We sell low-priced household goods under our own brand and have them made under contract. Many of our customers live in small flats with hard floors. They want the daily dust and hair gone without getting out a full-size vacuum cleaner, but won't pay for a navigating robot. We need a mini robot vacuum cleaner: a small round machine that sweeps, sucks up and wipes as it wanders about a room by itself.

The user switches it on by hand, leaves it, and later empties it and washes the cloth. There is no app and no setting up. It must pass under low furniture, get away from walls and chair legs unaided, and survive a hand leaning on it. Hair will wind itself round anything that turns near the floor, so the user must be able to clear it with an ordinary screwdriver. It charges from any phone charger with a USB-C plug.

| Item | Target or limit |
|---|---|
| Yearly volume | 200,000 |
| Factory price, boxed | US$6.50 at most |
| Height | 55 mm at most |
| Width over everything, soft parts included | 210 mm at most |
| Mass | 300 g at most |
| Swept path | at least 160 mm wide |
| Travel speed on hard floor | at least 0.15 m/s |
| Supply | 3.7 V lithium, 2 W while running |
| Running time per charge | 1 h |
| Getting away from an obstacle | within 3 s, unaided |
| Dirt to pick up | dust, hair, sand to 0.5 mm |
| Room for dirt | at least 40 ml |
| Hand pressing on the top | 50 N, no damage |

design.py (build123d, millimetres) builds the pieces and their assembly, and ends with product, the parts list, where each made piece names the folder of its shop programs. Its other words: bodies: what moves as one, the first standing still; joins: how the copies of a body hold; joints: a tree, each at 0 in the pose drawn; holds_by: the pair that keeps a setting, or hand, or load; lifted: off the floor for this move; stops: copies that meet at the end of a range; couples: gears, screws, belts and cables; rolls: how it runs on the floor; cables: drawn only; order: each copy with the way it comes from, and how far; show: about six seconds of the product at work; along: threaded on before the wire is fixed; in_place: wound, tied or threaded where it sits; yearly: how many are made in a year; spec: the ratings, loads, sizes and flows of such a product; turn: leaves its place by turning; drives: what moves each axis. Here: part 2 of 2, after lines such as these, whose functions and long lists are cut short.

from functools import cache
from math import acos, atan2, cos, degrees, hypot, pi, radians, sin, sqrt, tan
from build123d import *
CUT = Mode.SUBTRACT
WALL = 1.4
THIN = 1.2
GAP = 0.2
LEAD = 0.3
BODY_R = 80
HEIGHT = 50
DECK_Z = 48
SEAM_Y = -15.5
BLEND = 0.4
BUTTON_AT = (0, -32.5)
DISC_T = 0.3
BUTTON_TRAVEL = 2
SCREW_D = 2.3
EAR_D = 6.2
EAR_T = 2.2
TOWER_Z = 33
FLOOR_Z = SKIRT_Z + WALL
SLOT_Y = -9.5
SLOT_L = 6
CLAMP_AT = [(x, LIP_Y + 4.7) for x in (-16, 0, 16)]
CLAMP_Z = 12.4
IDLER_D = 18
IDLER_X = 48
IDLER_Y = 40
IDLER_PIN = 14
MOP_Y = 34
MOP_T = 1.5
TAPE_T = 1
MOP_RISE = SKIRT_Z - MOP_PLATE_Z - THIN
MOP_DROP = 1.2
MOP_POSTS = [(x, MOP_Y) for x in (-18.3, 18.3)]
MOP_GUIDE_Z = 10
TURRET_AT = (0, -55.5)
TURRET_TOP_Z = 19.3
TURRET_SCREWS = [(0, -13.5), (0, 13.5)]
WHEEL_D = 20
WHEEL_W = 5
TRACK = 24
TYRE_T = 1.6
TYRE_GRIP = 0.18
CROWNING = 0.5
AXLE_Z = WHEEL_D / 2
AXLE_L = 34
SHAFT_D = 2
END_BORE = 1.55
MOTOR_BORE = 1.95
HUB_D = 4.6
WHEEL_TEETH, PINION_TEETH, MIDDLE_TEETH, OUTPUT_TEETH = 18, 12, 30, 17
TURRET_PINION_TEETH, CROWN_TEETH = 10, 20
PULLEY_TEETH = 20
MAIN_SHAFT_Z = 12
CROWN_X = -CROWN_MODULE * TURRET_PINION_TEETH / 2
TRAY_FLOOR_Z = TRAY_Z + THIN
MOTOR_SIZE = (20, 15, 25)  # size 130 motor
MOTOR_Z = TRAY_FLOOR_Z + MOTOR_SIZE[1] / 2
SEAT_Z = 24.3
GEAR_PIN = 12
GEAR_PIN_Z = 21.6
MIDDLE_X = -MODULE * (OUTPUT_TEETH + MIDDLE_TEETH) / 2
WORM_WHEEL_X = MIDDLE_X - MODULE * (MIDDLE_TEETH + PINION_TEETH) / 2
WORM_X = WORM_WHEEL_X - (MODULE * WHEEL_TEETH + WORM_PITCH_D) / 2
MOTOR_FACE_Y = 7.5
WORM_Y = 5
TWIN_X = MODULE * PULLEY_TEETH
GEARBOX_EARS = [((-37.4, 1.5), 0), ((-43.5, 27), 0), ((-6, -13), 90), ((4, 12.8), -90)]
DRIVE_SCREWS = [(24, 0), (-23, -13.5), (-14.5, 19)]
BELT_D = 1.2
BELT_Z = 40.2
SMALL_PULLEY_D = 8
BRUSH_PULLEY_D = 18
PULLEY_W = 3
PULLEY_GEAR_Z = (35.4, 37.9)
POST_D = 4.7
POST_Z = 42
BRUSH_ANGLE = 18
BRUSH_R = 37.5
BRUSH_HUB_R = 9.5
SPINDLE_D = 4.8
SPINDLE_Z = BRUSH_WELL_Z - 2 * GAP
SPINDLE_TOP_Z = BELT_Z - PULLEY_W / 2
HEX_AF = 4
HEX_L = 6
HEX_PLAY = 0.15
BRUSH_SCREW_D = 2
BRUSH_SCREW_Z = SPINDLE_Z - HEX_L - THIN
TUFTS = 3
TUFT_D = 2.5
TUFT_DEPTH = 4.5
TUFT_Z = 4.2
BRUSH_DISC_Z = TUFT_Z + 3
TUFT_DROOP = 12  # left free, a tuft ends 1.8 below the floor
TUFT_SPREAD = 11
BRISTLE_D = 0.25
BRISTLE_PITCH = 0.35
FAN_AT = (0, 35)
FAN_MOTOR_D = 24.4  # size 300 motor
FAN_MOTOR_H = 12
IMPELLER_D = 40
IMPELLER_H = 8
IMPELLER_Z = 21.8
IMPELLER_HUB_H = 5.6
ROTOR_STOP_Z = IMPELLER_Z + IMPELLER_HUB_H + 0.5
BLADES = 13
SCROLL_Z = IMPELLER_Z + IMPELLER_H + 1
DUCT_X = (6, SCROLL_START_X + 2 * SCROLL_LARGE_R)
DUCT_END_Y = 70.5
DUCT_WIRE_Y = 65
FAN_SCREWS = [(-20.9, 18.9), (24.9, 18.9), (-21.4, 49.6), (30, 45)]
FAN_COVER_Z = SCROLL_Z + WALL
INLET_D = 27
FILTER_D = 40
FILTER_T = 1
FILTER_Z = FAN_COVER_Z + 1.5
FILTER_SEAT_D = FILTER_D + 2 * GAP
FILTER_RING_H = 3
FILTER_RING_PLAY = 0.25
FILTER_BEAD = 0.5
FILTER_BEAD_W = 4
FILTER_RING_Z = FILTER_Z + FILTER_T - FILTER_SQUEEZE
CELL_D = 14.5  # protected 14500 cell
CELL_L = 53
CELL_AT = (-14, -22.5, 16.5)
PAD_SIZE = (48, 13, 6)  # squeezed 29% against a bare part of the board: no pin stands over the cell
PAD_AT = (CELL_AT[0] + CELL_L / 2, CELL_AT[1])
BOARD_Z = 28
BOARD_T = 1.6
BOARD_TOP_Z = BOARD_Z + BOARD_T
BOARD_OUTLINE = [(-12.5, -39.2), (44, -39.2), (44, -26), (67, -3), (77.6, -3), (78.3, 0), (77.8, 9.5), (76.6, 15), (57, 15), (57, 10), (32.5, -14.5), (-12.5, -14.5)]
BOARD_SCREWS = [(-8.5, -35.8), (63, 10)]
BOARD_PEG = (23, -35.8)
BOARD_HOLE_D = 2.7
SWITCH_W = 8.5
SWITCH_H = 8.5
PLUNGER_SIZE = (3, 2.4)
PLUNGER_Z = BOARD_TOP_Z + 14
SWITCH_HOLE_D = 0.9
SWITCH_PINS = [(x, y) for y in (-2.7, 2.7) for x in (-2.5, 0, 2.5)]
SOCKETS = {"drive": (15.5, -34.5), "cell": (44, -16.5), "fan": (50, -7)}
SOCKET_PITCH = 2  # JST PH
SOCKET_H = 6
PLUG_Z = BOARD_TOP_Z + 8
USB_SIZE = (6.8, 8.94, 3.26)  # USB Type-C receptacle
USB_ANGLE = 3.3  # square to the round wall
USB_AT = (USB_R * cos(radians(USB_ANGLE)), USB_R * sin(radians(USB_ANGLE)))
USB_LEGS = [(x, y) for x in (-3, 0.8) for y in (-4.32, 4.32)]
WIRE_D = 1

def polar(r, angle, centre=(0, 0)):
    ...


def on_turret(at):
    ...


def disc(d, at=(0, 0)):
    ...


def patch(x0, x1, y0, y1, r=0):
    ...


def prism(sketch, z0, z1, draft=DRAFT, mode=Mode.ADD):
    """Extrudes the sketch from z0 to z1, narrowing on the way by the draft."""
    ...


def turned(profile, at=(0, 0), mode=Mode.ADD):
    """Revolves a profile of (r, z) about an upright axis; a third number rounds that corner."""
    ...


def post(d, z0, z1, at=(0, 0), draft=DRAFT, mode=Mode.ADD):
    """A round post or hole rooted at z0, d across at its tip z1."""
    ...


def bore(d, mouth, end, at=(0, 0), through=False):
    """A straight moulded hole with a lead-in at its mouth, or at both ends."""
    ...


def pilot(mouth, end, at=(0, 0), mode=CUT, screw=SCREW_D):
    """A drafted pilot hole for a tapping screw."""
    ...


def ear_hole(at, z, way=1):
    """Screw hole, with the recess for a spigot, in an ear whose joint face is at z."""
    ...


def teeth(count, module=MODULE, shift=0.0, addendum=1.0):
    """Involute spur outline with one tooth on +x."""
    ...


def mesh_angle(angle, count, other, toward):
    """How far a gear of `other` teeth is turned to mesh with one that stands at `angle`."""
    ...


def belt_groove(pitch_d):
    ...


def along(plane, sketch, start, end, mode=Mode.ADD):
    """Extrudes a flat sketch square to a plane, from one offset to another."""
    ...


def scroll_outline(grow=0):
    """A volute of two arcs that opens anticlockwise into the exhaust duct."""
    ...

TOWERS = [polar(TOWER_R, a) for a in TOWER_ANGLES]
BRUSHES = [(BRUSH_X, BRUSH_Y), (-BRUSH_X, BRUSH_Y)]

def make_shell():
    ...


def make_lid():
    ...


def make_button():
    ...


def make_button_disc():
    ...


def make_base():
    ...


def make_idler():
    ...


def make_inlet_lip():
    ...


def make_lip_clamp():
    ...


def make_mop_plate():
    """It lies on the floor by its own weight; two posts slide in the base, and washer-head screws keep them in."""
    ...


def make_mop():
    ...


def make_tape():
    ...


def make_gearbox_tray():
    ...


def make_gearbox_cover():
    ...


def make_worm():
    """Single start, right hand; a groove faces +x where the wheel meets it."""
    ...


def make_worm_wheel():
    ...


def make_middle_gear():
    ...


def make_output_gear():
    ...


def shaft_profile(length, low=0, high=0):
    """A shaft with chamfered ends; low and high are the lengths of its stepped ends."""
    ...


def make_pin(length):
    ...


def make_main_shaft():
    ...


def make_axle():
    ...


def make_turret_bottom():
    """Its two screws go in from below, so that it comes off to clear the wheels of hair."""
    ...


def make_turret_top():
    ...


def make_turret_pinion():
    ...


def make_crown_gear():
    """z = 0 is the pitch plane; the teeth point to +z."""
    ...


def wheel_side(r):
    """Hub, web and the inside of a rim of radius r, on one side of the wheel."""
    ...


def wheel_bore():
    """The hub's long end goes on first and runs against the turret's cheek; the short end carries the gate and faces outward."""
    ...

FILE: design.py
def crowned(inside):
    """Revolves a crowned tread; `inside` is the rest of the section's upper half, from the middle plane to the tread's edge."""
    r, w = WHEEL_D / 2, WHEEL_W / 2
    with BuildPart() as wheel:
        with BuildSketch(Plane.XZ) as section:
            with BuildLine():
                Polyline(*inside, (r - CROWNING, w))
                TangentArc((r, 0), (r - CROWNING, w), tangent=(0, 1))
                mirror(about=Plane.XZ)
            make_face()
            fillet([v for v in section.vertices() if abs(v.X - r + CROWNING) < 0.01], BLEND)
        revolve(axis=Axis.Z)
    add(wheel.part)


def make_drive_wheel():
    r, w = WHEEL_D / 2 - TYRE_T, WHEEL_W / 2
    half = [*wheel_side(r), (r - LEAD, w), (r, w - LEAD), (r, 0.7), (r + 0.4, 0.4)]
    with BuildPart() as wheel:
        turned([*half, *[(x, -z) for x, z in half[::-1]]])
        wheel_bore()
    return wheel.part


def make_slip_wheel():
    """It has no tyre: its hard tread is the one that skids when the robot is blocked."""
    with BuildPart() as wheel:
        crowned([(0, 0), *wheel_side(WHEEL_D / 2 - CROWNING)])
        wheel_bore()
    return wheel.part


def make_tyre():
    r = WHEEL_D / 2 - TYRE_T - TYRE_GRIP
    with BuildPart() as tyre:
        crowned([(r + 0.45, 0), (r + 0.45, 0.45), (r, 0.8), (r, WHEEL_W / 2)])
    return tyre.part


# ---------------------------------------------------------------- belt drive and brushes

def toothed_pulley(bore_d):
    top = BELT_Z + PULLEY_W / 2
    with BuildPart() as pulley:
        prism(teeth(PULLEY_TEETH), *PULLEY_GEAR_Z, 0)
        post(SMALL_PULLEY_D + 0.6, PULLEY_GEAR_Z[1], top, draft=0)
        belt_groove(SMALL_PULLEY_D)
        bore(bore_d, PULLEY_GEAR_Z[0], top)
    return pulley.part


def make_drive_pulley():
    return toothed_pulley(END_BORE)


def make_twin_pulley():
    return toothed_pulley(POST_D + GAP)


def hexagon(across_flats):
    with BuildSketch() as sketch:
        RegularPolygon(across_flats / 2, 6, major_radius=False, rotation=30)
    return sketch.sketch


def make_brush_pulley():
    r, low, top = BRUSH_PULLEY_D / 2, SPINDLE_TOP_Z, BELT_Z + PULLEY_W / 2
    with BuildPart() as pulley:
        turned([(r - 2, low), (r + 0.7, low), (r + 0.7, top), (r - 1.9, top)])
        belt_groove(BRUSH_PULLEY_D)
        for spoke in (patch(1.5 - r, r - 1.5, -0.7, 0.7), patch(-0.7, 0.7, 1.5 - r, r - 1.5)):
            prism(spoke, low, top - 0.5)
        post(7, low, top)
        # Hollow spindle, with the hexagon that turns the brush and the pilot for the screw that holds it on
        post(SPINDLE_D, low, SPINDLE_Z, draft=0.55)
        with BuildPart():
            prism(hexagon(HEX_AF), SPINDLE_Z, SPINDLE_Z - HEX_L, 0)
            turned([(0, SPINDLE_Z), (3, SPINDLE_Z), (3, SPINDLE_Z - HEX_L + 1.2), (1.8, SPINDLE_Z - HEX_L), (0, SPINDLE_Z - HEX_L)], mode=Mode.INTERSECT)
        post(2.4, top, SPINDLE_Z + 1, draft=0.55, mode=CUT)
        pilot(SPINDLE_Z - HEX_L, SPINDLE_Z - 0.4, screw=BRUSH_SCREW_D)
    return pulley.part


def belt_path(span):
    small, large = SMALL_PULLEY_D / 2, BRUSH_PULLEY_D / 2
    a = degrees(acos((small - large) / span))
    with BuildLine() as path:
        Line(polar(small, a), polar(large, a, (span, 0)))
        ThreePointArc(polar(large, a, (span, 0)), (span + large, 0), polar(large, -a, (span, 0)))
        Line(polar(large, -a, (span, 0)), polar(small, -a))
        ThreePointArc(polar(small, -a), (-small, 0), polar(small, a))
    return path.wire()


def make_belt(span):
    path = belt_path(span)
    with BuildPart() as belt:
        with BuildSketch(Plane(path @ 0, z_dir=path % 0)):
            Circle(BELT_D / 2)
        sweep(path=path)
    return belt.part


TUFT_PLACES = [Rot(0, 0, k * 360 / TUFTS) * Pos(BRUSH_HUB_R, 0, TUFT_Z) * Rot(0, 90 + TUFT_DROOP, 0) for k in range(TUFTS)]


@cache
def brush_hub_blank():
    low, top = TUFT_Z - 2, BRUSH_DISC_Z
    with BuildPart() as hub:
        post(2 * BRUSH_HUB_R + 1, top - THIN, top, draft=0)
        post(7, top, SPINDLE_Z)
        with BuildPart(mode=Mode.PRIVATE) as arm:
            prism(patch(0, BRUSH_HUB_R + 1, -2.2, 2.2), top - THIN, low)
            split(bisect_by=Plane(TUFT_PLACES[0]), keep=Keep.BOTTOM)
        with PolarLocations(0, TUFTS):
            add(arm.part)
        post(7, top - THIN, low)
        prism(hexagon(HEX_AF + HEX_PLAY), SPINDLE_Z, SPINDLE_Z - HEX_L, 0, CUT)
        turned([(0, SPINDLE_Z), (2.6, SPINDLE_Z), (2, SPINDLE_Z - 0.6), (0, SPINDLE_Z - 0.6)], mode=CUT)
        post(4.2, low, BRUSH_SCREW_Z, mode=CUT)
        post(BRUSH_SCREW_D + GAP, BRUSH_SCREW_Z, SPINDLE_Z - HEX_L, draft=0, mode=CUT)
    return hub.part


def make_brush_hub():
    r = TUFT_D / 2
    with BuildPart() as drill:
        turned([(0, 1), (r, 1), (r, -TUFT_DEPTH), (0, -TUFT_DEPTH - r / tan(radians(59)))])
    with BuildPart() as hub:
        add(brush_hub_blank())
        with Locations(*TUFT_PLACES):
            add(drill.part, mode=CUT)
    return hub.part


def make_tuft():
    roots = [(BRISTLE_PITCH * (i + j / 2), BRISTLE_PITCH * j * sqrt(3) / 2) for j in range(-3, 4) for i in range(-3, 4) if abs(i + j) <= 3]
    with BuildPart() as tuft:
        post(TUFT_D + 0.1, -TUFT_DEPTH, 0.3, draft=0)
        bristles = []
        for k, (x, y) in enumerate(roots):
            on_floor = Pos(BRUSH_R - 0.4 * (k % 4), TUFT_SPREAD * (k / (len(roots) - 1) - 0.5), BRISTLE_D / 2)
            tip = (TUFT_PLACES[0].inverse() * on_floor).position
            path = Edge.make_tangent_arc((x, y, 0), (0, tip.Y - y, tip.Z), tip)
            bristles.append(Solid.sweep(Face(Wire.make_circle(BRISTLE_D / 2, Plane(path @ 0, z_dir=path % 0))), path))
        add(bristles)
    return tuft.part


# ---------------------------------------------------------------- fan

def curved_vane(inner, outer, sweep_angle, width):
    with BuildSketch() as sketch:
        with BuildLine(mode=Mode.PRIVATE) as spine:
            ThreePointArc(polar(inner, 0), polar((inner + outer) / 2, sweep_angle * 0.58), polar(outer, sweep_angle))
        SlotArc(spine.edges()[0], width)
    return sketch.sketch


def make_impeller():
    """Open-faced, with blades that lean back from the anticlockwise turn."""
    r = IMPELLER_D / 2
    with BuildPart() as blade:
        prism(curved_vane(11, r - 0.7, -32, 1), 1, IMPELLER_H, 0.75)
    with BuildPart() as impeller:
        turned([(0, 0), (r, 0), (r, 1), (HUB_D / 2 + 0.2, 1, 1), (HUB_D / 2, IMPELLER_HUB_H, 0.6), (0, IMPELLER_HUB_H)])
        with PolarLocations(0, BLADES):
            add(blade.part)
        bore(MOTOR_BORE, 0, IMPELLER_HUB_H)
    return impeller.part


def bead_window():
    """The opening in the filter's seat for one of the ring's beads, seen along x."""
    middle = FILTER_RING_Z + FILTER_RING_H / 2
    return patch(FAN_AT[1] - FILTER_BEAD_W / 2 - 1, FAN_AT[1] + FILTER_BEAD_W / 2 + 1, middle - 1, middle + 0.5)


def make_fan_cover():
    seat, top = FILTER_SEAT_D / 2, FILTER_RING_Z + FILTER_RING_H + 0.5
    with BuildPart() as vane:
        prism(curved_vane(2.5, seat - 1, 80, 1.1), SCROLL_Z, FILTER_Z, 0)
    with BuildPart() as cover:
        prism(scroll_outline(THIN), SCROLL_Z, FAN_COVER_Z, 0)
        for at in FAN_SCREWS:
            post(EAR_D, SCROLL_Z, SCROLL_Z + EAR_T, at)
            ear_hole(at, SCROLL_Z)
        # Filter seat, with two windows for the ring's beads
        turned([(seat - 1.5, FAN_COVER_Z), (seat + THIN + 0.1, FAN_COVER_Z), (seat + THIN, top), (seat + LEAD, top), (seat + 0.05, top - 2 * LEAD), (seat, FILTER_Z), (seat - 1.4, FILTER_Z)], FAN_AT)
        along(Plane.YZ, bead_window(), FAN_AT[0] - seat - 2, FAN_AT[0] + seat + 2, CUT)
        # The grille's vanes hold the felt off the cover, so that air passes all of it
        post(INLET_D, SCROLL_Z, FAN_COVER_Z, FAN_AT, 0, CUT)
        with Locations(FAN_AT), PolarLocations(0, 6):
            add(vane.part)
        # The grille's hub stops the rotor in a fall, before the blades touch or the motor leaves its hooks
        post(7, SCROLL_Z, FILTER_Z, FAN_AT, 0)
        post(6.6, SCROLL_Z, ROTOR_STOP_Z, FAN_AT)
        post(4.2, FILTER_Z, ROTOR_STOP_Z + THIN, FAN_AT, mode=CUT)
    return cover.part


def make_filter():
    with BuildPart() as pad:
        extrude(disc(FILTER_D), FILTER_T)
    return pad.part


def make_filter_ring():
    """Two beads snap into the seat's windows; the ring bends between them, and comes out by its cross bar with about 12 N."""
    r, tip, middle = FILTER_SEAT_D / 2 - FILTER_RING_PLAY, FILTER_SEAT_D / 2 + FILTER_BEAD, FILTER_RING_H / 2
    with BuildPart() as bead:
        turned([(r - 0.5, LEAD), (r, LEAD), (tip, middle - 0.2), (tip, middle), (r, middle + 0.75), (r - 0.5, middle + 0.75)])
        prism(patch(0, tip + 1, -FILTER_BEAD_W / 2, FILTER_BEAD_W / 2), 0, FILTER_RING_H, 0, Mode.INTERSECT)
    with BuildPart() as ring:
        turned([(r - THIN, 0), (r - LEAD, 0), (r, LEAD), (r, FILTER_RING_H), (r - THIN + 0.1, FILTER_RING_H)])
        prism(patch(-WALL / 2, WALL / 2, 0.6 - r, r - 0.6), 0, FILTER_RING_H + 4)
        with PolarLocations(0, 2):
            add(bead.part)
    return ring.part


# ---------------------------------------------------------------- electrics and bought parts

def make_board():
    with BuildPart() as board:
        with BuildSketch() as plan:
            Polygon(*BOARD_OUTLINE, align=None)
            fillet(plan.vertices(), 1)
            with Locations(*BOARD_SCREWS, BOARD_PEG):
                Circle(BOARD_HOLE_D / 2, mode=CUT)
            with Locations(BUTTON_AT), Locations(*SWITCH_PINS):
                Circle(SWITCH_HOLE_D / 2, mode=CUT)
            with Locations(*SOCKETS.values()), GridLocations(SOCKET_PITCH, 1, 2, 1):
                Circle(0.375, mode=CUT)
            with Locations(Pos(*USB_AT) * Rot(0, 0, USB_ANGLE)), Locations(*USB_LEGS):
                SlotOverall(1.2, 0.6, mode=CUT)
        extrude(amount=BOARD_T)
    return board.part


def make_switch_body():
    w, (x, y) = SWITCH_W / 2, [v / 2 + 0.05 for v in PLUNGER_SIZE]
    with BuildPart() as body:
        prism(patch(-w, w, -w, w, 0.4), 0, SWITCH_H, 0)
        prism(patch(-x, x, -y, y), 2, SWITCH_H, 0, CUT)
        for at in SWITCH_PINS:
            post(0.6, 0, -3.2, at, 0)
    return body.part


def make_switch_plunger():
    x, y = [v / 2 for v in PLUNGER_SIZE]
    with BuildPart() as plunger:
        prism(patch(-x, x, -y, y), 2 + BUTTON_TRAVEL, PLUNGER_Z - BOARD_TOP_Z, 0)
    return plunger.part


def make_usb_socket():
    length, width, height = USB_SIZE
    with BuildPart() as socket:
        along(Plane.YZ, patch(-width / 2, width / 2, 0, height, 1.3), -length / 2, length / 2)
        along(Plane.YZ, patch(-4.17, 4.17, 0.35, height - 0.35, 1.2), length / 2 - 6.2, length / 2, CUT)
        along(Plane.YZ, patch(-3.35, 3.35, height / 2 - 0.35, height / 2 + 0.35), -length / 2, length / 2 - 1.7)
        for x, y in USB_LEGS:
            prism(patch(x - 0.35, x + 0.35, y - 0.14, y + 0.14), -1, height / 2, 0)
    return socket.part


def make_lead_socket():
    with BuildPart() as socket:
        prism(patch(-2.95, 2.95, -2.8, 1.7), 0, SOCKET_H, 0)
        prism(patch(-2.45, 2.45, -2.3, 1.2), 1.5, SOCKET_H, 0, CUT)
        prism(patch(-0.6, 0.6, 1, 2), 2.5, SOCKET_H, 0, CUT)
        for x in (-SOCKET_PITCH / 2, SOCKET_PITCH / 2):
            post(0.5, 0, -3.4, (x, 0), 0)
    return socket.part


def make_lead_plug():
    top = PLUG_Z - BOARD_TOP_Z
    with BuildPart() as plug:
        prism(patch(-2.46, 2.46, -2.31, 1.21), 1.5, SOCKET_H, 0)
        prism(patch(-2.9, 2.9, -2.7, 1.6), SOCKET_H, top, 0)
        prism(patch(-0.5, 0.5, 1, 1.6), 2.7, SOCKET_H, 0)
    return plug.part


def make_cell():
    with BuildPart() as cell:
        turned([(0, 0), (CELL_D / 2, 0, 0.6), (CELL_D / 2, CELL_L, 0.6), (0, CELL_L)])
    return cell.part


def make_cell_pad():
    with BuildPart() as pad:
        with BuildSketch():
            RectangleRounded(*PAD_SIZE[:2], 1)
        extrude(amount=PAD_SIZE[2])
    return pad.part


def make_drive_motor():
    width, flats, length = MOTOR_SIZE
    with BuildPart() as motor:
        with BuildSketch():
            Circle(width / 2)
            Rectangle(width, flats, mode=Mode.INTERSECT)
        extrude(amount=-length)
        post(6, 0, 1.6, draft=0)
        post(10, -length, -length - 2, draft=0)
        for x in (-7.5, 7.5):
            prism(patch(x - 0.2, x + 0.2, -1, 1), -length, -length - 3, 0)
        post(SHAFT_D + 0.06, 1.6, -length, draft=0, mode=CUT)
    return motor.part


def make_motor_shaft(inside, outside):
    with BuildPart() as shaft:
        turned([(r, z - inside) for r, z in shaft_profile(inside + outside)])
    return shaft.part


def make_fan_motor():
    with BuildPart() as motor:
        turned([(0, 0), (FAN_MOTOR_D / 2, 0, 0.2), (FAN_MOTOR_D / 2, -FAN_MOTOR_H), (0, -FAN_MOTOR_H)])
        post(6.2, 0, 1.5, draft=0)
        prism(patch(-3, 3, 10, FAN_MOTOR_D / 2 + 1.5), -FAN_MOTOR_H, -FAN_MOTOR_H + 3, 0)
        post(SHAFT_D + 0.06, 1.5, -FAN_MOTOR_H + 1, draft=0, mode=CUT)
    return motor.part


def make_screw(length, d=SCREW_D, washer=0):
    r, head, height = d / 2, 0.95 * d, 0.83 * d
    seat = [(washer / 2, 0), (washer / 2, 0.5), (head, 0.5)] if washer else [(head, 0)]
    with BuildPart() as screw:
        turned([(0, -length), (0.1 * d, -length), (r, 0.8 * d - length), (r, 0), *seat, (head, 0.48 * d), (0.64 * d, height), (0, height)])
        for arm in (patch(-r, r, -0.25, 0.25), patch(-0.25, 0.25, -r, r)):
            prism(arm, height, height - 1, 0, CUT)
    return screw.part


# ---------------------------------------------------------------- places

ON_TURRET = Pos(*TURRET_AT)
SIDEWAYS = Rot(0, 90, 0)
FORWARD = Rot(90, 0, 0)
ON_AXLE = lambda x: Pos(x, TURRET_AT[1], AXLE_Z) * SIDEWAYS
ON_WORM = lambda y: ON_TURRET * Pos(WORM_X, y, MOTOR_Z) * FORWARD
ON_FAN = lambda z: Pos(*FAN_AT, z)
ON_BOARD = lambda at: Pos(*at, BOARD_TOP_Z)
MIDDLE_ANGLE = mesh_angle(0, PINION_TEETH, MIDDLE_TEETH, 0)
OUTPUT_ANGLE = mesh_angle(MIDDLE_ANGLE, MIDDLE_TEETH, OUTPUT_TEETH, 0)
TWIN_ANGLE = mesh_angle(0, PULLEY_TEETH, PULLEY_TEETH, 0)
BRUSH_PLACES = [Pos(*BRUSHES[0]) * Rot(0, 0, -BRUSH_ANGLE), Pos(*BRUSHES[1]) * Rot(0, 0, 180 + BRUSH_ANGLE)]
BELT_ENDS = [(on_turret((TWIN_X, 0)), BRUSHES[0]), (TURRET_AT, BRUSHES[1])]
BELT_SPANS = [hypot(b[0] - a[0], b[1] - a[1]) for a, b in BELT_ENDS]
BELT_PLACES = [Pos(*a, BELT_Z) * Rot(0, 0, degrees(atan2(b[1] - a[1], b[0] - a[0]))) for a, b in BELT_ENDS]

if __name__ == "__main__":
    long_screw, short_screw, brush_screw, washer_screw = make_screw(8), make_screw(6), make_screw(6, BRUSH_SCREW_D), make_screw(6, washer=6.5)
    gear_pin, idler_pin, idler, tape = make_pin(GEAR_PIN), make_pin(IDLER_PIN), make_idler(), make_tape()
    brush_pulley, brush_hub, tuft = make_brush_pulley(), make_brush_hub(), make_tuft()
    lead_socket, lead_plug = make_lead_socket(), make_lead_plug()
    assembly = Compound(children=[
        Location() * make_base(),  # Base-1
        Location() * make_shell(),  # Shell-1
        Location() * make_lid(),  # Lid-1
        Pos(*BUTTON_AT) * make_button(),  # Button-1
        Pos(*BUTTON_AT, HEIGHT - DISC_T) * make_button_disc(),  # Button disc-1
        *[Pos(*at, TOWER_Z - WALL) * Rot(180, 0, 0) * long_screw for at in TOWERS],  # Shell screw
        *[Pos(x, IDLER_Y, IDLER_D / 2) * SIDEWAYS * idler for x in (IDLER_X, -IDLER_X)],  # Idler
        *[Pos(x - IDLER_PIN / 2, IDLER_Y, IDLER_D / 2) * SIDEWAYS * idler_pin for x in (IDLER_X, -IDLER_X)],  # Idler pin
        Location() * make_inlet_lip(),  # Inlet lip-1
        Location() * make_lip_clamp(),  # Lip clamp-1
        *[Pos(*at, CLAMP_Z + WALL) * short_screw for at in CLAMP_AT],  # Clamp screw
        Location() * make_mop_plate(),  # Mop plate-1
        *[Pos(*at, MOP_GUIDE_Z + MOP_DROP) * washer_screw for at in MOP_POSTS],  # Mop screw
        Pos(0, MOP_Y, MOP_T + TAPE_T) * tape,  # Hook tape-1
        Pos(0, MOP_Y, MOP_T) * tape,  # Loop tape-1
        Pos(0, MOP_Y) * make_mop(),  # Mop-1
        ON_TURRET * make_gearbox_tray(),  # Gearbox tray-1
        ON_TURRET * make_gearbox_cover(),  # Gearbox cover-1
        *[ON_TURRET * Pos(*at, MOTOR_Z + EAR_T) * long_screw for at, _ in GEARBOX_EARS],  # Gearbox screw
        *[ON_TURRET * Pos(*at, TRAY_FLOOR_Z) * long_screw for at in DRIVE_SCREWS],  # Drive screw
        ON_WORM(MOTOR_FACE_Y) * make_drive_motor(),  # Drive motor-1
        ON_WORM(MOTOR_FACE_Y) * make_motor_shaft(MOTOR_SIZE[2] - 0.1, 9.5),  # Drive motor shaft-1
        ON_WORM(WORM_Y) * make_worm(),  # Worm-1
        *[ON_TURRET * Pos(x, 0, GEAR_PIN_Z) * gear_pin for x in (WORM_WHEEL_X, MIDDLE_X)],  # Gear pin
        ON_TURRET * Pos(WORM_WHEEL_X, 0) * make_worm_wheel(),  # Worm wheel-1
        ON_TURRET * Pos(MIDDLE_X, 0) * Rot(0, 0, MIDDLE_ANGLE) * make_middle_gear(),  # Middle gear-1
        ON_TURRET * Rot(0, 0, OUTPUT_ANGLE) * make_output_gear(),  # Output gear-1
        Pos(*TURRET_AT, MAIN_SHAFT_Z) * make_main_shaft(),  # Main shaft-1
        ON_TURRET * Rot(0, 0, 180 / TURRET_PINION_TEETH) * make_turret_pinion(),  # Turret pinion-1
        ON_TURRET * make_turret_top(),  # Turret top-1
        ON_TURRET * make_turret_bottom(),  # Turret bottom-1

        *[ON_TURRET * Pos(*at, AXLE_Z - EAR_T) * Rot(180, 0, 0) * long_screw for at in TURRET_SCREWS],  # Turret screw
        ON_AXLE(-AXLE_L / 2) * make_axle(),  # Axle-1
        ON_AXLE(CROWN_X) * make_crown_gear(),  # Crown gear-1
        ON_AXLE(-TRACK / 2) * Rot(180, 0, 0) * make_drive_wheel(),  # Drive wheel-1
        ON_AXLE(-TRACK / 2) * make_tyre(),  # Tyre-1
        ON_AXLE(TRACK / 2) * make_slip_wheel(),  # Slip wheel-1
        ON_TURRET * make_drive_pulley(),  # Drive pulley-1
        ON_TURRET * Pos(TWIN_X, 0) * Rot(0, 0, TWIN_ANGLE) * make_twin_pulley(),  # Twin pulley-1
        ON_TURRET * Pos(TWIN_X, 0, POST_Z) * washer_screw,  # Pulley screw-1
        BELT_PLACES[0] * make_belt(BELT_SPANS[0]),  # Left belt-1
        BELT_PLACES[1] * make_belt(BELT_SPANS[1]),  # Right belt-1
        *[place * brush_pulley for place in BRUSH_PLACES],  # Brush pulley
        *[place * brush_hub for place in BRUSH_PLACES],  # Brush hub
        *[Pos(*at, BRUSH_SCREW_Z) * Rot(180, 0, 0) * brush_screw for at in BRUSHES],  # Brush screw
        *[place * hole * tuft for place in BRUSH_PLACES for hole in TUFT_PLACES],  # Tuft
        ON_FAN(FLOOR_Z + FAN_MOTOR_H) * make_fan_motor(),  # Fan motor-1
        ON_FAN(FLOOR_Z + FAN_MOTOR_H) * make_motor_shaft(FAN_MOTOR_H - 1.1, 8),  # Fan motor shaft-1
        ON_FAN(IMPELLER_Z) * make_impeller(),  # Impeller-1
        Location() * make_fan_cover(),  # Fan cover-1
        *[Pos(*at, SCROLL_Z + EAR_T) * long_screw for at in FAN_SCREWS],  # Fan screw
        ON_FAN(FILTER_Z) * make_filter(),  # Filter-1
        ON_FAN(FILTER_RING_Z) * make_filter_ring(),  # Filter ring-1
        Pos(*CELL_AT) * SIDEWAYS * make_cell(),  # Cell-1
        Pos(*PAD_AT, BOARD_Z - PAD_SIZE[2]) * make_cell_pad(),  # Cell pad-1
        Pos(0, 0, BOARD_Z) * make_board(),  # Board-1
        *[ON_BOARD(at) * long_screw for at in BOARD_SCREWS],  # Board screw
        ON_BOARD(BUTTON_AT) * make_switch_body(),  # Switch body-1
        ON_BOARD(BUTTON_AT) * make_switch_plunger(),  # Switch plunger-1
        ON_BOARD(USB_AT) * Rot(0, 0, USB_ANGLE) * make_usb_socket(),  # USB socket-1
        *[ON_BOARD(at) * lead_socket for at in SOCKETS.values()],  # Lead socket
        *[ON_BOARD(at) * lead_plug for at in SOCKETS.values()],  # Lead plug
    ])


# ---------------------------------------------------------------- product

BLACK, GLOSS, WHITE = "#2a2b2e plastic", "#1c1c1e plastic", "#f0efe8 plastic"
GEARBOX_RATIO = WHEEL_TEETH * OUTPUT_TEETH / PINION_TEETH
DRIVE_RPM, FAN_RPM = 9000, 10000
MOTOR_TORQUE, STALL_TORQUE = 0.0005, 0.003
DRIVE_MOTOR = "brushed DC motor size 130, 3.7 V 1.1 W, 9000 rpm, knurled shaft"
FAN_MOTOR = "brushed DC motor size 300, 3.7 V 0.9 W, 10000 rpm, knurled shaft"
SWITCH = "latching push switch 8.5 x 8.5, two poles, 30 V 1 A, with return spring"
TAPE = "hook-and-loop tape 64 x 30"
UP, DOWN = [0, 0, 1], [0, 0, -1]


def made(name, material, finish):
    return {name: {"folder": name.lower().replace(" ", "_"), "material": material, "finish": finish}}


def bought(name, what, material, finish, grams, **more):
    return {name: {"bought": what, "material": material, "finish": finish, "grams": grams, **more}}


def washer_head(name):
    return bought(name, f"washer-head tapping screw PWA {SCREW_D}x6", "steel", "zinc steel", 0.35,
                  threads=[{"male": True, "d": SCREW_D, "pitch": -1, "from": [0, 0, 0], "to": [0, 0, -6]}])


def copies(name, count, first=1):
    return [f"{name}-{k}" for k in range(first, first + count)]


def put(names, way=None, travel=0):
    names = [names] if isinstance(names, str) else names
    return {"put": names, "from": way, "travel": travel} if way else {"put": names}


def hinge(name, moves, at, axis=UP, on="frame", **more):
    return {"name": name, "type": "hinge", "on": on, "moves": moves, "at": list(at), "axis": axis, **more}


def lead(socket, route):
    """A red and a black wire from a plug; route gives each point as (red, black, direction)."""
    x, y = SOCKETS[socket]
    first = ((x - SOCKET_PITCH / 2, y, PLUG_Z), (x + SOCKET_PITCH / 2, y, PLUG_Z), UP)
    return [{"d": WIRE_D, "finish": colour, "through": [["frame", list(point[k]), list(point[2])] for point in (first, *route)]}
            for k, colour in enumerate(("red plastic", "black plastic"))]


def driven(wheels, heading):
    """The joints' values once the wheels have turned and the turret has swivelled so far."""
    against_shaft = wheels * CROWN_TEETH / TURRET_PINION_TEETH
    return {"worm": -GEARBOX_RATIO * (against_shaft + heading), "turret": -against_shaft}


def pair(at, spread, way):
    return tuple(a + s for a, s in zip(at, spread)), tuple(a - s for a, s in zip(at, spread)), way


TERMINAL_Y = TURRET_AT[1] + MOTOR_FACE_Y + MOTOR_SIZE[2] + 3
FAN_TERMINAL_Y = FAN_AT[1] + FAN_MOTOR_D / 2 + 1.5

product = {
    "name": "Mini sweeping robot",
    "yearly": 200000,
    "pieces": {
        **made("Base", "ABS", GLOSS),
        **made("Shell", "ABS", BLACK),
        **made("Lid", "ABS", BLACK),
        **made("Button", "ABS", GLOSS),
        **made("Button disc", "aluminium 1050-H14", "aluminium"),
        **made("Idler", "PP", GLOSS),
        **made("Inlet lip", "TPE", "dark grey rubber"),
        **made("Lip clamp", "ABS", GLOSS),
        **made("Mop plate", "ABS", GLOSS),
        **made("Mop", "felt", "light grey felt"),
        **made("Gearbox tray", "ABS", GLOSS),
        **made("Gearbox cover", "ABS", GLOSS),
        **made("Worm", "PA6", WHITE),
        **made("Worm wheel", "acetal (POM)", WHITE),
        **made("Middle gear", "PA6", WHITE),
        **made("Output gear", "acetal (POM)", WHITE),
        **made("Main shaft", "cold-heading steel C10C", "nickel"),
        **made("Turret pinion", "PA6", WHITE),
        **made("Turret top", "acetal (POM)", GLOSS),
        **made("Turret bottom", "ABS", GLOSS),
        **made("Axle", "cold-heading steel C10C", "nickel"),
        **made("Crown gear", "acetal (POM)", WHITE),
        **made("Drive wheel", "PP", WHITE),
        **made("Slip wheel", "PP", WHITE),
        **made("Tyre", "TPE", "dark grey rubber"),
        **made("Drive pulley", "PA6", WHITE),
        **made("Twin pulley", "acetal (POM)", WHITE),
        **made("Brush pulley", "acetal (POM)", GLOSS),
        **made("Brush hub", "PP", GLOSS),
        **made("Impeller", "PP", "#d9dce2 plastic"),
        **made("Fan cover", "ABS", GLOSS),
        **made("Filter", "felt", "light grey felt"),  # open polyester fleece, 100 g/m2, that passes 3 m/s at 200 Pa
        **made("Filter ring", "PP", GLOSS),
        **made("Cell pad", "foam", "dark grey foam"),
        **made("Board", "FR4", "yellow"),
        **{name: {"bought": f"TAPPING {SCREW_D}x8"} for name in ("Shell screw", "Gearbox screw", "Turret screw", "Fan screw", "Drive screw", "Board screw")},
        "Clamp screw": {"bought": f"TAPPING {SCREW_D}x6"},
        "Brush screw": {"bought": f"TAPPING {BRUSH_SCREW_D}x6"},  # it only holds the brush up; the hexagon carries the torque
        **washer_head("Pulley screw"),
        **washer_head("Mop screw"),
        "Gear pin": {"bought": f"ISO2338 {SHAFT_D}x{GEAR_PIN}"},
        "Idler pin": {"bought": f"ISO2338 {SHAFT_D}x{IDLER_PIN}"},
        **bought("Drive motor", DRIVE_MOTOR, "steel", "zinc steel", 16),
        **bought("Drive motor shaft", DRIVE_MOTOR, "steel", "steel", 0.8),
        **bought("Fan motor", FAN_MOTOR, "steel", "zinc steel", 19.5),
        **bought("Fan motor shaft", FAN_MOTOR, "steel", "steel", 0.5),
        **bought("Left belt", "round rubber belt 1.2 x 140", "rubber", "light grey rubber", 0.2),
        **bought("Right belt", "round rubber belt 1.2 x 155", "rubber", "light grey rubber", 0.2),
        **bought("Tuft", "tuft of nylon bristles with its wire staple, 33 long", "PA6", "black plastic", 0.1, flexible=True),
        **bought("Hook tape", TAPE, "fabric", "black fabric", 0.6),
        **bought("Loop tape", TAPE, "fabric", "black fabric", 0.6),
        **bought("Cell", "Li-ion cell 14500, 3.7 V 600 mAh, with protection circuit and leads", "steel", "#1560d8 plastic", 19),
        **bought("Switch body", SWITCH, "PA6", "grey plastic", 0.7),
        **bought("Switch plunger", SWITCH, "acetal (POM)", WHITE, 0.1),
        **bought("USB socket", "USB Type-C receptacle, 6 pins, 5 V 3 A", "stainless steel 304", "nickel", 0.6),
        **bought("Lead socket", "JST PH header B2B-PH-K, 2 A", "PA6", WHITE, 0.15),
        **bought("Lead plug", "JST PH plug PHR-2 with crimp contacts, 2 A", "PA6", WHITE, 0.15),
    },
    "bodies": {
        "frame": ["Base-1"],
        "turret": ["Turret top-1", "Turret bottom-1", *copies("Turret screw", 2)],
        "axle": ["Axle-1", "Crown gear-1", "Drive wheel-1", "Tyre-1", "Slip wheel-1"],
        "main shaft": ["Main shaft-1", "Turret pinion-1", "Output gear-1", "Drive pulley-1"],
        "middle gear": ["Middle gear-1"],
        "worm wheel": ["Worm wheel-1"],
        "worm": ["Drive motor shaft-1", "Worm-1"],
        "twin pulley": ["Twin pulley-1"],
        "left brush": ["Brush pulley-1", "Brush hub-1", "Brush screw-1", *copies("Tuft", TUFTS)],
        "right brush": ["Brush pulley-2", "Brush hub-2", "Brush screw-2", *copies("Tuft", TUFTS, TUFTS + 1)],
        "fan": ["Fan motor shaft-1", "Impeller-1"],
        "left idler": ["Idler-1"],
        "right idler": ["Idler-2"],
        "mop": ["Mop plate-1", *copies("Mop screw", 2), "Hook tape-1", "Loop tape-1", "Mop-1"],
        "button": ["Button-1", "Button disc-1", "Switch plunger-1"],
    },
    "joins": [
        ["Lid-1", "Shell-1", "snap"],
        ["Button disc-1", "Button-1", "glue"],
        ["Button-1", "Switch plunger-1", "press"],  # pushed on; the flange under the shell keeps it there
        *[[pin, "Base-1", "snap"] for pin in copies("Idler pin", 2)],
        ["Hook tape-1", "Mop plate-1", "glue"],
        ["Loop tape-1", "Mop-1", "sew"],
        # Every shaft is knurled, 0.05 over its size, where a gear, wheel, pulley or the impeller is pressed on, and is drawn plain
        ["Worm-1", "Drive motor shaft-1", "press"],
        *[[part, "Main shaft-1", "press"] for part in ("Turret pinion-1", "Output gear-1", "Drive pulley-1")],
        *[[part, "Axle-1", "press"] for part in ("Crown gear-1", "Drive wheel-1", "Slip wheel-1")],
        # The tyre sits over a rib of the rim and is stretched 2%; it then rolls 0.15 larger than the slip wheel, so the runs from wall to wall are wide arcs
        ["Tyre-1", "Drive wheel-1", "press"],
        *[[f"Tuft-{k + 1}", f"Brush hub-{k // TUFTS + 1}", "press"] for k in range(2 * TUFTS)],
        ["Fan motor-1", "Base-1", "snap"],
        ["Impeller-1", "Fan motor shaft-1", "press"],
        ["Filter ring-1", "Fan cover-1", "snap"],
        ["Cell pad-1", "Board-1", "glue"],
        *[[part, "Board-1", "solder"] for part in ("Switch body-1", "USB socket-1", *copies("Lead socket", 3))],
        *[[f"Lead plug-{k}", f"Lead socket-{k}", "press"] for k in (1, 2, 3)],  # held by their contacts and friction lock
    ],
    # The gears and their moulded bearings run greased, at 0.01 MPa m/s or less; the grease is not drawn
    "joints": [
        hinge("main shaft", "main shaft", (*TURRET_AT, SEAT_Z)),
        # The turret runs in the tray's collar and on the main shaft; as a differential's carrier, its angle counts against the shaft
        hinge("turret", "turret", (*TURRET_AT, TURRET_TOP_Z), on="main shaft"),
        hinge("axle", "axle", (*TURRET_AT, AXLE_Z), [1, 0, 0], "turret"),
        hinge("middle gear", "middle gear", (*on_turret((MIDDLE_X, 0)), MOTOR_Z)),
        hinge("worm wheel", "worm wheel", (*on_turret((WORM_WHEEL_X, 0)), MOTOR_Z)),
        hinge("worm", "worm", (*on_turret((WORM_X, MOTOR_FACE_Y)), MOTOR_Z), [0, -1, 0]),
        hinge("twin pulley", "twin pulley", (*on_turret((TWIN_X, 0)), BELT_Z)),
        hinge("left brush", "left brush", (*BRUSHES[0], SPINDLE_TOP_Z)),
        hinge("right brush", "right brush", (*BRUSHES[1], SPINDLE_TOP_Z)),
        hinge("fan", "fan", (*FAN_AT, IMPELLER_Z)),
        hinge("left idler", "left idler", (IDLER_X, IDLER_Y, IDLER_D / 2), [1, 0, 0]),
        hinge("right idler", "right idler", (-IDLER_X, IDLER_Y, IDLER_D / 2), [1, 0, 0]),
        # The mop rides on the floor with its own 0.06 N (0.09 N damp), and hangs on its screws when the robot is picked up
        {"name": "mop", "type": "slide", "on": "frame", "moves": "mop", "at": [0, MOP_Y, FLOOR_Z], "axis": UP,
         "range": [-MOP_DROP, MOP_RISE], "holds_by": "load", "lifted": True},
        {"name": "button", "type": "slide", "on": "frame", "moves": "button", "at": [*BUTTON_AT, DECK_Z], "axis": DOWN,
         "range": [0, BUTTON_TRAVEL], "holds_by": ["Switch plunger-1", "Switch body-1"]},
    ],
    "stops": [
        {"joint": "mop", "at": -MOP_DROP, "between": ["Mop screw-1", "Base-1"]},
        {"joint": "mop", "at": MOP_RISE, "between": ["Mop plate-1", "Base-1"]},
        {"joint": "button", "at": 0, "between": ["Button-1", "Shell-1"]},
        {"joint": "button", "at": BUTTON_TRAVEL, "between": ["Switch plunger-1", "Switch body-1"]},
    ],
    "couples": [
        {"follows": "worm wheel", "drive": "worm", "ratio": -1 / WHEEL_TEETH, "between": ["Worm wheel-1", "Worm-1"]},
        {"follows": "middle gear", "drive": "worm wheel", "ratio": -PINION_TEETH / MIDDLE_TEETH, "between": ["Middle gear-1", "Worm wheel-1"]},
        {"follows": "main shaft", "drive": "middle gear", "ratio": -MIDDLE_TEETH / OUTPUT_TEETH, "between": ["Output gear-1", "Middle gear-1"]},
        {"follows": "axle", "drive": "turret", "ratio": -TURRET_PINION_TEETH / CROWN_TEETH, "between": ["Crown gear-1", "Turret pinion-1"]},
        {"follows": "twin pulley", "drive": "main shaft", "ratio": -1, "between": ["Twin pulley-1", "Drive pulley-1"]},
        {"follows": "left brush", "drive": "twin pulley", "between": ["Brush pulley-1", "Twin pulley-1"], "belt": "Left belt-1"},
        {"follows": "right brush", "drive": "main shaft", "between": ["Brush pulley-2", "Drive pulley-1"], "belt": "Right belt-1"},
    ],
    # One motor turns wheels, turret and brushes. 51 to 1 gives the axle 176 rpm and 0.18 m/s; the brushes turn at 157 rpm and take 1 of the
    # main shaft's 5.5 mN m, which leaves the axle 8 mN m. Each belt slips at 4.5 mN m and the wheels at 0.35 N, so the motor doesn't stall.
    # Both wheels are fast on the axle, with 0.6 N on each: they hold the turret's heading against the floor, and the body trails into line behind.
    # The shaft's torque swivels the turret with an arm of 5, so the slip wheel gives 17/24 of the push, and at a friction of 0.3 holds up to 0.25 N;
    # idlers, mop and brushes drag 0.1 N. Blocked, it skids, and the tyre rolls the turret round at 100 rpm until the way is free. That takes
    # 0.1 N of the tyre's grip with the thrust ring greased (0.4 mN m), and 0.16 N with it dry (1.4 mN m).
    # The fan draws 1.2 l/s at 170 Pa: 5 m/s in the slot, which lifts dust, hair and sand to 0.5 mm. The well holds 50 ml below the chimney's top.
    "drives": [
        {"joint": "worm", "by": ["Drive motor-1", "Drive motor shaft-1"], "rated": MOTOR_TORQUE, "peak": STALL_TORQUE, "speed": 6 * DRIVE_RPM},
        {"joint": "fan", "by": ["Fan motor-1", "Fan motor shaft-1"], "rated": MOTOR_TORQUE, "peak": 0.002, "speed": 6 * FAN_RPM},
    ],
    "rolls": {"along": [0, -1, 0], "driven_by": "axle",
              "wheels": [["axle", "Tyre-1"], ["axle", "Slip wheel-1"], ["left idler", "Idler-1"], ["right idler", "Idler-2"]]},
    # Rails: 5 V 0.25 A from the USB socket to the charger; 3.7 V 0.55 A (2 A at the start) from the protected cell through the switch.
    # Cell: its lead to socket "cell". Drive motor (0.3 A, 1.2 A locked): switched rail, resettable fuse that holds 0.4 A and trips at 0.8, socket "drive".
    # Fan motor (0.25 A, 0.8 A locked): switched rail, resettable fuse that holds 0.3 A and trips at 0.6, socket "fan", led through the exhaust duct.
    # The charger's thermistor lies on the board over the cell, and stops the charge under 9 and over 48 degrees.
    # The latching switch is the stop: it cuts both motors. No wire crosses a joint.
    "cables": [
        *lead("drive", [pair((15.5, -29, 41.9), (-1, 0, 0), (0, 1, 0)), pair((12.5, -20.5, 39.5), (-0.5, -0.5, 0), (-0.8, 1, -0.25)),
                        pair((3, -16.5, 37), (0, -0.55, 0), (-1, 0.1, -0.25)), pair((-12, -16, 33), (0, -0.55, 0), (-1, 0, -0.2)),
                        ((WORM_X + 7.5, TERMINAL_Y, MOTOR_Z), (WORM_X - 7.5, TERMINAL_Y, MOTOR_Z), (-0.6, -1, 0))]),
        *lead("cell", [pair((43.5, -11.5, 41.9), (-0.9, 0, 0), (-0.2, 1, 0)), pair((41.5, -3.5, 35), (-0.55, 0, 0), (-0.1, 0.3, -1)),
                       pair((41.5, -2.5, 27), (-0.55, 0, 0), (0, -0.1, -1)), pair((45, -12, 19), (-0.6, 0, 0), (0.35, -1, -0.2)),
                       pair((46, -18, 17.7), (-0.6, 0.2, 0), (-0.4, -1, 0)),
                       pair((CELL_AT[0] + CELL_L, CELL_AT[1], CELL_AT[2] + 1), (0, 1, 0), (-1, 0, 0))]),
        *lead("fan", [pair((50, -2, 41.9), (-1, 0, 0), (0, 1, 0)), pair((49, 18, 32), (-0.5, 0, -0.4), (0, 1, -0.7)),
                      *[pair((IDLER_X, IDLER_Y + y, IDLER_D + 4), (0, 0, -0.5), (0, 1, 0)) for y in (-2, 2)],
                      pair((40.5, 51.5, 25), (-0.4, -0.3, -0.3), (-0.7, 1, 0.5)), pair((35.5, 60.5, 29.3), (-0.5, -0.3, 0), (-0.5, 1, 0.2)),
                      pair((DUCT_X[1] + 0.6, DUCT_WIRE_Y, 29.7), (0, -0.6, 0), (-1, 0, 0)), pair((20, 62, 20), (0.4, -0.4, 0), (-0.5, -0.5, -1)),
                      pair((9, 54, 9.5), (0.4, -0.4, 0), (-1, -0.3, -0.1)), pair((FAN_AT[0], FAN_TERMINAL_Y, 9), (1.2, 0, 0), (0, -1, 0))]),
    ],
    "order": [
        {"group": "wheel set", "steps": [
            put("Axle-1"), put("Crown gear-1", [-1, 0, 0], 18),
            {"group": "driven", "steps": [put("Drive wheel-1"), put("Tyre-1", [-1, 0, 0], 8)]}, put("@driven", [-1, 0, 0], 12),
            put("Slip wheel-1", [1, 0, 0], 12)]},
        {"group": "shaft", "steps": [put("Main shaft-1"), put("Turret pinion-1", DOWN, 10)]},
        {"group": "head", "steps": [put("Turret top-1"), put("@shaft", DOWN, 35)]},
        {"group": "motor", "steps": [put(["Drive motor-1", "Drive motor shaft-1"]), put("Worm-1", [0, -1, 0], 10)]},
        # The turret stays open, with the main shaft's foot on an anvil, until output gear and drive pulley are pressed on
        {"group": "drive", "steps": [
            put("Gearbox tray-1"), put("@head", DOWN, 25), put(copies("Gear pin", 2), UP, 12), put("Output gear-1", UP, 20),
            put("Middle gear-1", UP, 20), put("Worm wheel-1", UP, 20), put("@motor", UP, 22), put("Gearbox cover-1", UP, 15),
            put(copies("Gearbox screw", 4), UP, 20), put("Drive pulley-1", UP, 10), put("Twin pulley-1", UP, 10), put("Pulley screw-1", UP, 10),
            put("@wheel set", DOWN, 15), put("Turret bottom-1", DOWN, 15), put(copies("Turret screw", 2), DOWN, 20)]},
        put("Base-1"),
        *[step for k in (1, 2) for step in (
            {"group": f"idler {k}", "steps": [put(f"Idler-{k}"), put(f"Idler pin-{k}", [1, 0, 0], 16)]}, put(f"@idler {k}", DOWN, 20))],
        put("Inlet lip-1", UP, 40), put("Lip clamp-1", UP, 35), put(copies("Clamp screw", 3), UP, 35),
        put("Mop plate-1", DOWN, 15), put(copies("Mop screw", 2), UP, 35),
        put("@drive", UP, 42), put(copies("Drive screw", 3), UP, 30),
        put(["Fan motor-1", "Fan motor shaft-1"], UP, 36), put("Impeller-1", UP, 22),
        put("Fan cover-1", UP, 15), put(copies("Fan screw", 4), UP, 20),
        put(copies("Brush pulley", 2), UP, 40),
        *[step for k in (0, 1) for step in (
            {"group": f"brush {k + 1}", "steps": [put(f"Brush hub-{k + 1}"), *[
                put(f"Tuft-{k * TUFTS + n + 1}", [round(v, 4) for v in Plane(BRUSH_PLACES[k] * TUFT_PLACES[n]).z_dir], 8) for n in range(TUFTS)]]},
            put(f"@brush {k + 1}", DOWN, 15))],
        put(copies("Brush screw", 2), DOWN, 10),
        {"put": ["Left belt-1", "Right belt-1"], "in_place": "wound"},  # endless belts, stretched 6% over the pulleys
        put("Cell-1", UP, 36),
        {"group": "board", "steps": [
            put("Board-1"), put(["Switch body-1", "Switch plunger-1"], UP, 8), put(["USB socket-1", *copies("Lead socket", 3)], UP, 8), put("Cell pad-1", DOWN, 12)]},
        put("@board", UP, 25), put(copies("Board screw", 2), UP, 22), put(copies("Lead plug", 3), UP, 15),
        {"group": "button", "steps": [put("Button-1"), put("Button disc-1", UP, 5)]}, put("@button", UP, 10),
        put("Shell-1", UP, 50), put(copies("Shell screw", 4), DOWN, 42),
        put("Filter-1", UP, 22), put("Filter ring-1", UP, 22),
        {"put": ["Lid-1"], "turn": {"at": [0, SEAM_Y, DECK_Z - 0.3], "axis": [1, 0, 0], "angle": 15}, "from": [0, 1, 0.6], "travel": 30},
        {"group": "mop", "steps": [put("Mop-1"), put(["Hook tape-1", "Loop tape-1"], UP, 5)]}, put("@mop", DOWN, 10),
    ],
    "show": [
        {"move": {"button": BUTTON_TRAVEL}, "seconds": 0.4},
        {"move": {"button": 0, "fan": 720}, "seconds": 0.4},
        {"move": {**driven(900, 0), "fan": 5400}, "seconds": 2.2, "steady": True},
        {"move": {**driven(900, 360), "fan": 9000}, "seconds": 1.4, "steady": True},
        {"move": {**driven(1620, 360), "fan": 12600}, "seconds": 1.8, "steady": True},
    ],
    "spec": {"size": [None, 2 * BODY_R, HEIGHT], "grams": 253, "volts": 3.7, "watts": 2, "run_hours": 1,
             # A hand pressing on lid, deck and button
             "loads": [{"on": "Lid-1", "newtons": 50, "way": DOWN, "at": [0, 24, DECK_Z]}, {"on": "Shell-1", "newtons": 50, "way": DOWN, "at": [35, -40, DECK_Z]},
                       {"on": "Button-1", "newtons": 50, "way": DOWN, "at": [*BUTTON_AT, HEIGHT]}],
             "flows": [{"of": "air", "in": [0, SLOT_Y + SLOT_L / 2, FLOOR_Z], "out": [DUCT_X[0] + 10.5, DUCT_END_Y - 8, FLOOR_Z - 0.4]}]},
}
